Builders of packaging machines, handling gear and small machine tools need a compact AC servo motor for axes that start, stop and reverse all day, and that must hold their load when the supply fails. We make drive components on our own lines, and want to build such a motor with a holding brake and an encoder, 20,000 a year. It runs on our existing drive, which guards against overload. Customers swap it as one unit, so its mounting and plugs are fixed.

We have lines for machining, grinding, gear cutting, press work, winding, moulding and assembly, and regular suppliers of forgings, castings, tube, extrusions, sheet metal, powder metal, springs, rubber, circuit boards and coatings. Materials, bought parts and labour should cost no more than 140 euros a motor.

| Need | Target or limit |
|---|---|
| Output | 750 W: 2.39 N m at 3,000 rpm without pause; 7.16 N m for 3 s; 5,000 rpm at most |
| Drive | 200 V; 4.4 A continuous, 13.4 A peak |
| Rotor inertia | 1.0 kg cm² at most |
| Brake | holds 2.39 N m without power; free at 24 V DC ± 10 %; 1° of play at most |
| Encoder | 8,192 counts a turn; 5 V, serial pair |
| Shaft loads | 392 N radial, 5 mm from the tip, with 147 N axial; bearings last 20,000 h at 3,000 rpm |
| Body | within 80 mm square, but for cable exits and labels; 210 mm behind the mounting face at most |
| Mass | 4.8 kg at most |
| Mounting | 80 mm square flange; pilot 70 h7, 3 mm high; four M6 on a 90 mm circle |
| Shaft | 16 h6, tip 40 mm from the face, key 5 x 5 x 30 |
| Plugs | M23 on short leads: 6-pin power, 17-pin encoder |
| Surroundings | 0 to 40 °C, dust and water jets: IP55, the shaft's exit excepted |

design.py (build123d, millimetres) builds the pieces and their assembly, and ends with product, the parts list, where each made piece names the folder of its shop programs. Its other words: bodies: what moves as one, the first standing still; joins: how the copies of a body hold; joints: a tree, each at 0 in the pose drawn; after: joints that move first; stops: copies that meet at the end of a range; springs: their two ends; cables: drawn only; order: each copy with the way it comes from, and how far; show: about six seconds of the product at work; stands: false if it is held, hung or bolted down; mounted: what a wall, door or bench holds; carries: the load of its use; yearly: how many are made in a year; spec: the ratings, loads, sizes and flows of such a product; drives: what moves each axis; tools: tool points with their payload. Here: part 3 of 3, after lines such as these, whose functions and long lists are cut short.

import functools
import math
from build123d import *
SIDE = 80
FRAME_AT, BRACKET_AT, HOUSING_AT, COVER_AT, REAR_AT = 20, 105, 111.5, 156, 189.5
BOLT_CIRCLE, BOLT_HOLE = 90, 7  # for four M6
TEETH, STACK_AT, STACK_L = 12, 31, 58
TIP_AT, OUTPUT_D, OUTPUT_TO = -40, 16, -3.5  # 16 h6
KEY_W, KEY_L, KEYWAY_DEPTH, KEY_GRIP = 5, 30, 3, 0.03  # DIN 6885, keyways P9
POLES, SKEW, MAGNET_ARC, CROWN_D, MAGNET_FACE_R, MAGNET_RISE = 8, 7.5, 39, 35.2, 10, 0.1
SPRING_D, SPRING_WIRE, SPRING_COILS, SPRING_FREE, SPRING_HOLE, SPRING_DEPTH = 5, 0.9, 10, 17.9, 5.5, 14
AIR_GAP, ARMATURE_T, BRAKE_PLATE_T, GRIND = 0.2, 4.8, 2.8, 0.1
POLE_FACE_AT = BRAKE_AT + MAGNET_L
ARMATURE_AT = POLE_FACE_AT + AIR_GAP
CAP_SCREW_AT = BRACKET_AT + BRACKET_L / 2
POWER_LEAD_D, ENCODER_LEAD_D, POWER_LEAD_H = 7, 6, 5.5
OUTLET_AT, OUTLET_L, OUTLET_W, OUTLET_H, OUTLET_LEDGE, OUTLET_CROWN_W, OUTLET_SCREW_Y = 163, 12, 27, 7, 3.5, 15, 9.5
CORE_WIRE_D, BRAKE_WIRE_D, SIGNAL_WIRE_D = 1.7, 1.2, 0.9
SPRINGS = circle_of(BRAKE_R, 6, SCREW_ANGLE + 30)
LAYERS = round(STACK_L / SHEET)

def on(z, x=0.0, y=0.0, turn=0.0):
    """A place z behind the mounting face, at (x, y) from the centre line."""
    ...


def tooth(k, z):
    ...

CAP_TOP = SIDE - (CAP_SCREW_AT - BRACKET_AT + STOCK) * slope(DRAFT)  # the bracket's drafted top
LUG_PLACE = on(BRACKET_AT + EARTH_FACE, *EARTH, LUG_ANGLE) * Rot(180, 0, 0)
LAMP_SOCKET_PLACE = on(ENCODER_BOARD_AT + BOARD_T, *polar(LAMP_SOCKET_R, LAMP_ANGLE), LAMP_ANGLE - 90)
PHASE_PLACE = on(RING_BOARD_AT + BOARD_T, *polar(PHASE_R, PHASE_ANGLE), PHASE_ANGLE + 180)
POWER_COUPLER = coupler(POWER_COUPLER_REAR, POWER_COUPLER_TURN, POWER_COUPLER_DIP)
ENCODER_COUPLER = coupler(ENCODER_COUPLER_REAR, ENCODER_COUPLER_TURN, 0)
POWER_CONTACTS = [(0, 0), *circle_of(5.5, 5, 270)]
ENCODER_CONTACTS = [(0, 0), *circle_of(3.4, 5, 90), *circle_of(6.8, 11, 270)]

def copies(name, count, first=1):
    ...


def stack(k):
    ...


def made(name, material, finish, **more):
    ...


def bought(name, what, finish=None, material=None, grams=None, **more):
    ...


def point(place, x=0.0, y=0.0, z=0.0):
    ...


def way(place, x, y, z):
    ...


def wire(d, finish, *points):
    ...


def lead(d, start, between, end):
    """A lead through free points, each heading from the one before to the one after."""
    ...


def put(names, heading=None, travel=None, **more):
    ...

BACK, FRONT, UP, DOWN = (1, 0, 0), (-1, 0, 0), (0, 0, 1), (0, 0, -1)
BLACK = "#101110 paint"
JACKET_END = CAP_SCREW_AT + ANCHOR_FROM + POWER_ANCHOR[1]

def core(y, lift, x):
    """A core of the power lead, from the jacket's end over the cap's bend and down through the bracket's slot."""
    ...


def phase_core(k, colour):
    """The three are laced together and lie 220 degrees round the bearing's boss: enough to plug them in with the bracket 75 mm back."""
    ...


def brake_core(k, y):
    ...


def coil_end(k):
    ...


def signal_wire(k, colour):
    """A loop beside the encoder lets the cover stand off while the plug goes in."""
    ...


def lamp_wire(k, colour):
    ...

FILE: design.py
def pinned_end(k):
    return {"group": f"pinned end {k + 1}", "steps": [put(copies("Coil pin", 2, 2 * k + 1)), put(f"Rear bobbin end-{k + 1}", FRONT, 8)]}


def wound_tooth(k):
    first, *rest = stack(k)
    return {"group": f"tooth {k + 1}", "steps": [
        put(first), *[put(name, BACK, 1) for name in rest],
        put(f"Front bobbin end-{k + 1}", FRONT, 5), put(f"@pinned end {k + 1}", BACK, 5),
        put(f"Slot liner-{2 * k + 1}", way(tooth(k, 0), 1, 0, 0), 10), put(f"Slot liner-{2 * k + 2}", way(tooth(k, 0), -1, 0, 0), 10),
        put(f"Stator coil-{k + 1}", in_place="wound")]}


POWER_UNIT = "M23 power coupler, 6 pins, 630 V 28 A, IP67, with cable gland"
SIGNAL_UNIT = "M23 signal coupler, 17 pins, 125 V 9 A, IP67, with cable gland"
LUG_UNIT = "crimp ring terminal M3, red, 0.5-1.5 mm2"
FLANGED_BEARING = "flanged ball bearing F688-2RS, sealed, 8 x 16 x 5"
POWER_PARTS = ["Power coupler body-1", "Power coupler shell-1", *copies("Power contact", len(POWER_CONTACTS))]
SIGNAL_PARTS = ["Encoder coupler body-1", "Encoder coupler shell-1", *copies("Signal contact", len(ENCODER_CONTACTS))]
MAGNETS = copies("Rotor magnet", 2 * POLES)
SEPARATORS = copies("Phase separator", TEETH)

product = {
    "name": "AC servo motor, 750 W, with holding brake",
    "yearly": 20000,
    "pieces": {
        **made("Front flange", "aluminium A380", BLACK),
        **made("Frame", "aluminium 6063-T6", BLACK),
        **made("Bearing bracket", "aluminium A380", BLACK),
        **made("Brake housing", "aluminium A380", BLACK),
        **made("Encoder cover", "aluminium A380", BLACK),
        **made("Bearing retainer", "mild steel S235", "zinc steel"),
        **made("Lamination", "electrical steel M400-50A", "steel"),
        **made("Front bobbin end", "PBT-GF30 V0", "#e6dcc0 plastic"),
        **made("Rear bobbin end", "PBT-GF30 V0", "#e6dcc0 plastic"),
        **made("Slot liner", "PET", "white plastic"),
        **made("Phase separator", "PET", "white plastic"),
        **made("Connection board", "FR4", "green plastic"),
        **made("Shaft", "steel C45", "bright steel"),
        **made("Rotor core", "sintered steel", "steel"),
        **made("Magnet body", "mild steel S235", "zinc steel"),
        **made("Coil bobbin", "PBT-GF30 V0", "#e6dcc0 plastic"),
        **made("Armature", "mild steel S235", "zinc steel"),
        **made("Brake plate", "mild steel S235", "zinc steel"),
        **made("Disc core", "steel DC01", "zinc steel"),
        **made("Lining", "bakelite", "#3a2e26 plastic"),  # a phenolic friction compound for holding brakes, friction 0.4 on ground steel
        **made("Brake hub", "sintered steel", "steel"),
        **made("Spacer", "free-cutting steel 11SMnPb30", "zinc steel"),
        **made("Brake spring", "spring steel", "steel"),
        **made("Coupling cross", "PPS-GF40", "black plastic"),
        **made("Encoder base", "aluminium A380", "aluminium"),
        **made("Disc hub", "stainless steel 303", "bright steel"),
        **made("Encoder board", "FR4", "green plastic"),
        **made("Power cap", "PA6-GF30 V0", "#1d1e22 plastic"),
        **made("Encoder outlet", "PA6-GF30 V0", "#141516 plastic"),
        **made("Outlet gasket", "rubber NBR", "black rubber"),
        **made("Power bush", "rubber NBR", "black rubber"),
        **made("Encoder bush", "rubber NBR", "black rubber"),
        **made("Nameplate", "PET", "white plastic"),
        **made("Side label", "PET", "white plastic"),
        **made("Rear label", "PET", "white plastic"),
        **bought("Stator coil", "enamelled copper wire 0.8, class B, 40 turns, 4.4 A", "copper", "copper", 28.2),
        **bought("Coil pin", "terminal pin 1.2 x 7.5, tinned", "tin", "brass"),
        **bought("Stator resin", "epoxy casting resin, mineral-filled, class F", "#3b3b3b plastic", "epoxy", 42),
        **bought("Rotor magnet", "neodymium arc magnet N40SH, R14.5 x 3.1 x 28.8, 39 degrees", "nickel", "neodymium", 6.8),
        **bought("Magnet wrap", "glass-fibre banding tape 0.2, resin-impregnated", "#c9b77a plastic", "glass fibre", 2.3),
        **bought("Brake coil", "enamelled copper wire 0.25, class F, 1600 turns: brake coil 24 V 7.7 W", "copper", "copper", 96),
        **bought("Coil potting", "epoxy potting resin", "black plastic", "epoxy", 3),
        **bought("Cap sealant", "RTV silicone sealant, neutral cure, formed in place", "black rubber", "silicone", 0.7),
        **bought("Front bearing inner ring", "BEARING 6204"), **bought("Front bearing outer ring", "BEARING 6204"),
        **bought("Rear bearing inner ring", "BEARING 6201"), **bought("Rear bearing outer ring", "BEARING 6201"),
        **bought("Wave washer", "wave spring washer for bearing 6201, 31.6 x 26.4 x 0.4, 50 N", "bright steel", "spring steel", 0.7, flexible=True),
        **bought("Bearing circlip", "shaft circlip DIN 471 20 x 1.2, groove 19 x 1.3", "blackened spring steel", "spring steel", 1.3),
        **bought("Hub circlip", "shaft circlip DIN 471 10 x 1, groove 9.6 x 1.1", "blackened spring steel", "spring steel", 0.4),
        **bought("Disc bearing inner ring", "BEARING 688"), **bought("Disc bearing outer ring", "BEARING 688"),
        **bought("Flanged bearing inner ring", FLANGED_BEARING, "bright steel", "bearing steel", 1.2),
        **bought("Flanged bearing outer ring", FLANGED_BEARING, "bright steel", "bearing steel", 3.2),
        **bought("Disc wave washer", "wave spring washer for 16 mm bearings, 15.6 x 12.8 x 0.2, 20 N", "bright steel", "spring steel", 0.1, flexible=True),
        **bought("Disc snap ring", "shaft snap ring SW 8, 0.8 thick, groove 7.6 x 0.9", "blackened spring steel", "spring steel", 0.16),
        **bought("Output key", "parallel key DIN6885 C 5 x 5 x 30, steel C45", "bright steel", "steel C45", 5.8),
        **bought("Hub key", "parallel key DIN6885 A 3 x 3 x 6, steel C45", "bright steel", "steel C45", 0.4),
        **bought("Core key", "parallel key DIN6885 A 3 x 3 x 36, steel C45", "bright steel", "steel C45", 2.5),
        **bought("Small O-ring", "ORING 71x1"), **bought("Large O-ring", "ORING 73x1"),
        **bought("Tie screw", "ISO4762 M4x100", "blackened steel"),
        **bought("Housing screw", "ISO4762 M3x50"), **bought("Retainer screw", "ISO4762 M3x20"), **bought("Plate screw", "ISO7380 M3x20"),
        **bought("Brake screw", "ISO4762 M3x10"), **bought("Base screw", "ISO7045 M3x8"), **bought("Board dowel", "ISO2338 2x6"),
        **bought("Cover screw", "ISO7045 M3x30", "blackened steel"), **bought("Board screw", "ISO7045 M3x8"), **bought("Earth screw", "ISO7045 M3x6"),
        **bought("Cap screw", "ISO7045 M3x12", "blackened steel"), **bought("Outlet screw", "ISO7045 M3x8", "blackened steel"),
        **bought("Earth washer", "spring lock washer M3, DIN 7980, square section, 3.1 x 5.6 x 1", "zinc steel", "spring steel", 0.1),
        **bought("Washer", "plain washer ISO 7092, 3.2 x 6 x 0.5, captive on its screw", "blackened steel", "steel", 0.08),
        **bought("Power anchor", "crimp ring for a 7 mm cable, brass, crimped to a hexagon", "brass", "brass", 0.5),
        **bought("Encoder anchor", "crimp ring for a 6 mm cable, brass, crimped to a hexagon", "brass", "brass", 0.3),
        **bought("Earth lug", LUG_UNIT, "tin", "copper, tinned", 0.4), **bought("Earth lug sleeve", LUG_UNIT, "red plastic", "pvc", 0.1),
        **bought("Core sleeve", "insulating sleeve, silicone on glass braid, 6.5 x 0.25", "white silicone", "silicone"),
        **bought("Coil sleeve", "insulating sleeve, silicone on glass braid, 3.5 x 0.2", "white silicone", "silicone"),
        **bought("Encoder lamp", "infrared LED for encoders, TO-46, point source with collimating lens, 4 mm beam within 2 degrees, 850 nm 20 mA, 125 C", "nickel", "steel and glass", 0.3),
        **bought("Code disc", "glass code disc 34 x 10 x 1, 2048 lines with index and commutation tracks", "clear", "glass", 2.1),
        **bought("Slit mask", "glass reticle 4 x 4 x 0.5 for 2048 lines", "clear", "glass", 0.02),
        **bought("Sensor array", "photodiode array chip with comparators for optical encoders, QFN 5 x 5, 5 V 10 mA, 125 C", "black plastic", "epoxy", 0.1),
        **bought("Board socket", "JST SM05B-GHS-TB socket, 5 pins, 50 V 1 A, 105 C", "#e6dcc0 plastic", "PA9T", 0.2),
        **bought("Board plug", "JST GHR-05V-S plug, 5 pins, 50 V 1 A, 105 C", "white plastic", "PBT", 0.1),
        **bought("Lamp socket", "JST SM02B-GHS-TB socket, 2 pins, 50 V 1 A, 105 C", "#e6dcc0 plastic", "PA9T", 0.1),
        **bought("Lamp plug", "JST GHR-02V-S plug, 2 pins, 50 V 1 A, 105 C", "white plastic", "PBT", 0.05),
        **bought("Phase socket", "Molex Micro-Fit 3.0 socket 43650, 3 pins, 600 V 8.5 A, 125 C", "black plastic", "LCP", 0.8),
        **bought("Phase plug", "Molex Micro-Fit 3.0 plug 43645, 3 pins, 600 V 8.5 A, 125 C", "black plastic", "PA66", 0.8),
        **bought("Brake socket", "keyed socket, 2 pins, 2 mm pitch, 100 V 2 A, 125 C", "#e6dcc0 plastic", "PA9T", 0.2),
        **bought("Brake plug", "keyed plug, 2 pins, 2 mm pitch, 100 V 2 A, 125 C", "white plastic", "PBT", 0.1),
        **bought("Power coupler body", POWER_UNIT, "#1b1d1c plastic", "zinc in a plastic jacket", 75),
        **bought("Power coupler shell", POWER_UNIT, "nickel", "brass", 12), **bought("Power contact", POWER_UNIT, "gold", "brass"),
        **bought("Encoder coupler body", SIGNAL_UNIT, "#1b1d1c plastic", "zinc in a plastic jacket", 70),
        **bought("Encoder coupler shell", SIGNAL_UNIT, "nickel", "brass", 12), **bought("Signal contact", SIGNAL_UNIT, "gold", "brass"),
    },
    "bodies": {
        "stator": ["Frame-1"],
        # the friction disc turns with the hub, but floats along it and runs clear of both plates once the brake opens
        "rotor": ["Shaft-1", "Output key-1", "Core key-1", *copies("Rotor core", 2), *MAGNETS, "Magnet wrap-1",
                  "Front bearing inner ring-1", "Rear bearing inner ring-1", "Bearing circlip-1", "Hub key-1", "Brake hub-1", "Hub circlip-1", "Disc core-1", "Lining-1",
                  "Coupling cross-1", "Disc hub-1", "Disc bearing inner ring-1", "Flanged bearing inner ring-1", "Disc snap ring-1", "Code disc-1"],
        "armature": ["Armature-1"],
    },

    "joins": [
        # each stack is bonded sheet to sheet, and each seam has four laser spots on its outer edge
        *[[a, b, "glue"] for k in range(TEETH) for a, b in zip(stack(k), stack(k)[1:])],
        *[[stack(k)[i], stack((k + 1) % TEETH)[i], "weld"] for k in range(TEETH) for i in range(LAYERS // 8, LAYERS, LAYERS // 4)],
        *[[stack(k)[0], "Frame-1", "glue"] for k in range(TEETH)],  # a bonded shrink fit over the whole stack
        # the resin bonds the insulation and the winding to each tooth, and carries their heat to the frame
        *[["Stator resin-1", other, "glue"] for other in ("Frame-1", *copies("Stator coil", TEETH), *SEPARATORS)],
        *[[f"{end} bobbin end-{k + 1}", stack(k)[i], "glue"] for k in range(TEETH) for end, i in (("Front", 0), ("Rear", -1))],
        *[[f"Slot liner-{2 * k + i}", f"Stator coil-{k + 1}", "glue"] for k in range(TEETH) for i in (1, 2)],
        *[[other, f"Coil pin-{2 * k + i}", how] for k in range(TEETH) for i in (1, 2)
          for other, how in ((f"Rear bobbin end-{k + 1}", "overmould"), (f"Stator coil-{k + 1}", "solder"), ("Connection board-1", "solder"))],
        *[[name, "Shaft-1", "glue"] for name in copies("Rotor core", 2)],
        *[[name, other, "glue"] for k, name in enumerate(MAGNETS) for other in (f"Rotor core-{k // POLES + 1}", "Magnet wrap-1")],
        *[[name, "Shaft-1", "press"] for name in ("Front bearing inner ring-1", "Rear bearing inner ring-1", "Output key-1", "Core key-1", "Hub key-1", "Brake hub-1")],
        *[[name, "Shaft-1", "snap"] for name in ("Bearing circlip-1", "Hub circlip-1")],
        *[[name, "Magnet body-1", "glue"] for name in ("Coil bobbin-1", "Coil potting-1", "Coil sleeve-1", "Brake socket-1")],
        ["Brake coil-1", "Coil bobbin-1", "linked"], ["Brake coil-1", "Coil potting-1", "glue"], ["Lining-1", "Disc core-1", "overmould"],
        *[[f"{name} bearing inner ring-1", "Disc hub-1", "press"] for name in ("Disc", "Flanged")], ["Disc snap ring-1", "Disc hub-1", "snap"],
        ["Flanged bearing outer ring-1", "Encoder base-1", "glue"], *[[name, "Encoder base-1", "press"] for name in copies("Board dowel", 2)],
        ["Code disc-1", "Disc hub-1", "glue"], ["Encoder lamp-1", "Encoder base-1", "glue"], ["Slit mask-1", "Sensor array-1", "glue"],
        *[[name, "Encoder board-1", "solder"] for name in ("Sensor array-1", "Board socket-1", "Lamp socket-1")], ["Phase socket-1", "Connection board-1", "solder"],
        *[[f"{name} plug-1", f"{name} socket-1", "press"] for name in ("Board", "Lamp", "Phase", "Brake")],  # latches that a hand undoes
        ["Cap sealant-1", "Bearing bracket-1", "glue"],
        ["Core sleeve-1", "Bearing bracket-1", "glue"], ["Nameplate-1", "Frame-1", "glue"], ["Side label-1", "Frame-1", "glue"], ["Rear label-1", "Encoder cover-1", "glue"],
    ],
    "joints": [
        {"name": "shaft", "type": "hinge", "on": "stator", "moves": "rotor", "at": point(on(0)), "axis": BACK, "after": {"brake": AIR_GAP}},
        {"name": "brake", "type": "slide", "on": "stator", "moves": "armature", "at": point(on(ARMATURE_AT)), "axis": FRONT, "range": [0, AIR_GAP]},
    ],
    "stops": [{"joint": "brake", "at": 0, "between": ["Armature-1", "Lining-1"]}, {"joint": "brake", "at": AIR_GAP, "between": ["Armature-1", "Magnet body-1"]}],
    "springs": [{"copy": name, "from": ["stator", point(on(POLE_FACE_AT - SPRING_DEPTH, *at))], "to": ["armature", point(on(ARMATURE_AT, *at))]}
                for name, at in zip(copies("Brake spring", 6), SPRINGS)],
    "drives": [
        {"joint": "shaft", "by": ["Stator coil-1", "Rotor magnet-1"], "rated": 2.39, "peak": 7.16, "speed": 5000 * 6, "brake": True},
    ],
    "tools": [{"on": "Shaft-1", "at": point(on(TIP_AT + KEY_L / 2)), "payload_kg": 40}],
    # Supply, from a drive in a cabinet of its own, which also holds the fuses, the overload trip, the stop circuit, the brake's relay and its suppressor:
    #   200 V three-phase, 4.4 A rms, 13.4 A peak: power coupler 1, 2, 4 -> cores U, V, W (0.75 mm2) -> phase plug -> connection board -> twelve coils in star
    #     the drive allows the peak for 3 s, which warms the phase plug's contacts by about 10 K
    #   earth: power coupler 3 -> green and yellow core -> lug and screw on the bearing bracket
    #   24 V DC, 0.32 A: power coupler 5, 6 -> two brake cores -> brake plug -> brake coil; without it the springs close the brake
    #   5 V DC, 0.15 A: encoder coupler -> encoder lead -> board plug -> encoder board -> sensor array, and lamp plug -> lamp
    #   position: sensor array -> controller -> RS-485 driver -> data pair of the encoder lead; the shield ends on the coupler's shell
    "cables": [
        lead(POWER_LEAD_D, ((JACKET_END, 0, CAP_TOP + POWER_LEAD_H), FRONT),
             [(86, 0, 85.5), (72, 3, 86), (63, 19, 88), (68, 30, 96), (79, 35, 106), (96, 37, 116), (131, 35, 127), (161, 33, 123), (177, 34, 102), (177.5, 38, 77)],
             (point(POWER_COUPLER, z=11), way(POWER_COUPLER, 0, 0, 1))),
        lead(ENCODER_LEAD_D, ((OUTLET_AT, 0, SIDE - 4), UP),
             [(OUTLET_AT, 0, 87), (157, -3, 101), (141, -6, 108), (101, -8, 109), (68, 0, 107), (50, 9, 103), (33, 26, 84), (25, 46, 60), (25, 58, 30)],
             (point(ENCODER_COUPLER, z=11), way(ENCODER_COUPLER, 0, 0, 1))),
        phase_core(-1, "red plastic"), phase_core(0, "white plastic"), phase_core(1, "blue plastic"),
        wire(CORE_WIRE_D, "green plastic", *core(1.7, 0.9, CAP_SCREW_AT + 0.9), (point(LUG_PLACE, 15, 0, 1.65), way(LUG_PLACE, -1, 0, 0)), (point(LUG_PLACE, 8, 0, 1.65), way(LUG_PLACE, -1, 0, 0))),
        brake_core(0.5, -1.7), brake_core(-0.5, -0.3), coil_end(0.5), coil_end(-0.5),
        *[signal_wire(k, colour) for k, colour in zip(range(-2, 3), ("red plastic", "black plastic", "blue plastic", "white plastic", "tin"))],
        lamp_wire(-0.5, "black plastic"), lamp_wire(0.5, "red plastic"),
    ],
    "order": [
        *[group(k) for k in range(TEETH) for group in (pinned_end, wound_tooth)],
        {"group": "ring board", "steps": [put("Connection board-1"), put("Phase socket-1", BACK, 5)]},
        {"group": "wound stator", "steps": [put("@tooth 1"), *[put(f"@tooth {k + 1}", BACK, 80) for k in range(1, TEETH)], put(SEPARATORS, BACK, 75), put("@ring board", BACK, 10)]},
        {"group": "rotor", "steps": [
            put("Shaft-1"), put("Core key-1", DOWN, 10),
            put("Rotor core-1", BACK, 130), put(MAGNETS[:POLES], BACK, 70), put("Rotor core-2", BACK, 100), put(MAGNETS[POLES:], BACK, 40),
            # the magnets are magnetised only after the wrap has cured; then the rotor is balanced to G2.5 with putty on both end faces
            put("Magnet wrap-1", in_place="wound"),
            put("Bearing retainer-1", FRONT, 70),
            put(["Front bearing inner ring-1", "Front bearing outer ring-1"], FRONT, 65), put("Bearing circlip-1", FRONT, 50),
            put(["Rear bearing inner ring-1", "Rear bearing outer ring-1"], BACK, 60), put("Hub key-1", DOWN, 10),
            put("Front flange-1", FRONT, 70), put(copies("Retainer screw", 3), FRONT, 30), put("Small O-ring-1", BACK, 145)]},
        {"group": "friction disc", "steps": [put("Disc core-1"), put("Lining-1", BACK, 5)]},
        {"group": "wound bobbin", "steps": [put("Coil bobbin-1"), put("Brake coil-1", in_place="wound")]},
        {"group": "brake", "steps": [
            put("Magnet body-1"), put("@wound bobbin", BACK, 25), put("Coil sleeve-1", FRONT, 10), put("Brake socket-1", FRONT, 10), put("Coil potting-1", in_place="poured"),
            put(copies("Brake spring", 6), BACK, 20),
            put(copies("Spacer", 3), BACK, 10), put("Armature-1", BACK, 15), put("@friction disc", BACK, 10), put("Brake plate-1", BACK, 10),
            put(copies("Plate screw", 3), BACK, 25)]},
        # the power lead's cores are threaded through the sleeve, and their contacts then click into the plugs
        {"group": "bracket", "steps": [
            put("Bearing bracket-1"), put("@brake", BACK, 10), put(copies("Brake screw", 3), FRONT, 20), put("Core sleeve-1", UP, 10),
            put(["Earth lug-1", "Earth lug sleeve-1"], FRONT, 15), put("Earth washer-1", FRONT, 15), put("Earth screw-1", FRONT, 15), put("Brake plug-1", FRONT, 15),
            put("Large O-ring-1", FRONT, 10), put("Small O-ring-2", BACK, 45), put("Wave washer-1", FRONT, 15)]},
        {"group": "code wheel", "steps": [put("Disc hub-1"), put(["Flanged bearing inner ring-1", "Flanged bearing outer ring-1"], FRONT, 20), put("Code disc-1", BACK, 5)]},
        # a jig takes the board by its dowel holes and its underside, and sets the mask's place and height from them while the glue cures
        {"group": "encoder board", "steps": [put("Encoder board-1"), put("Sensor array-1", FRONT, 5), put(["Board socket-1", "Lamp socket-1"], BACK, 5), put("Slit mask-1", FRONT, 5)]},
        {"group": "encoder", "steps": [
            put("Encoder base-1"), put(copies("Board dowel", 2), BACK, 10), put("Encoder lamp-1", FRONT, 20), put("@code wheel", BACK, 25),
            put("Disc wave washer-1", FRONT, 15), put(["Disc bearing inner ring-1", "Disc bearing outer ring-1"], FRONT, 15), put("Disc snap ring-1", FRONT, 10),
            put("@encoder board", BACK, 10), put(copies("Board screw", 3), BACK, 15), put("Lamp plug-1", way(LAMP_SOCKET_PLACE, 0, 1, 0), 8)]},
        put("Frame-1"), put("@wound stator", BACK, 90), put("Stator resin-1", in_place="poured"),
        put("@rotor", FRONT, 145), put("Phase plug-1", path=[way(PHASE_PLACE, 0, 9, 0), [20, 0, 0]]), put("@bracket", BACK, 75), put(copies("Tie screw", 4), BACK, 105),
        # with 24 V on the brake its disc is free, and the hub's taper centres it; the press bears on the shaft's tip
        put("Brake hub-1", BACK, 20), put("Hub circlip-1", BACK, 10),
        put("Brake housing-1", BACK, 55), put(copies("Housing screw", 3), BACK, 55), put("Large O-ring-2", BACK, 20),
        # The cross is greased, and picked by gauge so that it slides in both slots under 15 N, with no play.
        # Keys and slots clock the disc to the magnets. A direct current from U to V and W holds the rotor, the encoder is turned
        # in its slots until its U track switches, and then its two screws are tightened.
        put("Coupling cross-1", BACK, 10), put("@encoder", BACK, 15), put(copies("Washer", 2), BACK, 25), put(copies("Base screw", 2), BACK, 35),
        # the encoder lead comes finished, with its outlet, anchor and bush; its plug passes the windows of gasket and cover
        put("Board plug-1", UP, 10), put("Encoder cover-1", BACK, 35), put(copies("Cover screw", 4), BACK, 45),
        put("Outlet gasket-1", UP, 10), put("Encoder bush-1", UP, 10), put("Encoder anchor-1", UP, 10), put("Encoder outlet-1", UP, 10),
        put(copies("Washer", 2, 3), UP, 10), put(copies("Outlet screw", 2), UP, 15),
        put("Power bush-1", UP, 10), put("Power anchor-1", UP, 10), put("Cap sealant-1", in_place="poured"), put("Power cap-1", UP, 15),
        put(copies("Washer", 2, 5), UP, 10), put(copies("Cap screw", 2), UP, 20),
        put(POWER_PARTS, (0, 1, 0), 30), put(SIGNAL_PARTS, (0, 1, 0), 30),
        put("Nameplate-1", UP, 5), put("Side label-1", (0, -1, 0), 5), put("Rear label-1", BACK, 5), put("Output key-1", DOWN, 10),
    ],
    "show": [
        {"move": {"brake": AIR_GAP}, "seconds": 0.4},
        {"move": {"shaft": 90}, "seconds": 0.7}, {"move": {"shaft": 180}, "seconds": 0.7},
        {"move": {"shaft": 1260}, "seconds": 2}, {"move": {"shaft": 0}, "seconds": 2},
        {"move": {"brake": 0}, "seconds": 0.4},
    ],
    "carries": [{"on": ["Shaft-1"], "newtons": 392}],
    "stands": False, "mounted": ["Front flange-1"],
    "spec": {
        "size": [REAR_AT - TIP_AT, None, None], "grams": 4300, "volts": 200, "watts": 750, "ip": 55,
        "mates": [["Front flange-1", f"PCD {BOLT_CIRCLE}"]],
        "loads": [{"on": "Shaft-1", "newtons": 392, "way": DOWN, "at": point(on(TIP_AT + 5))}, {"on": "Shaft-1", "newtons": 147, "way": BACK, "at": point(on(TIP_AT))},
                  {"joint": "shaft", "newton_metres": 7.16}],
    },
}
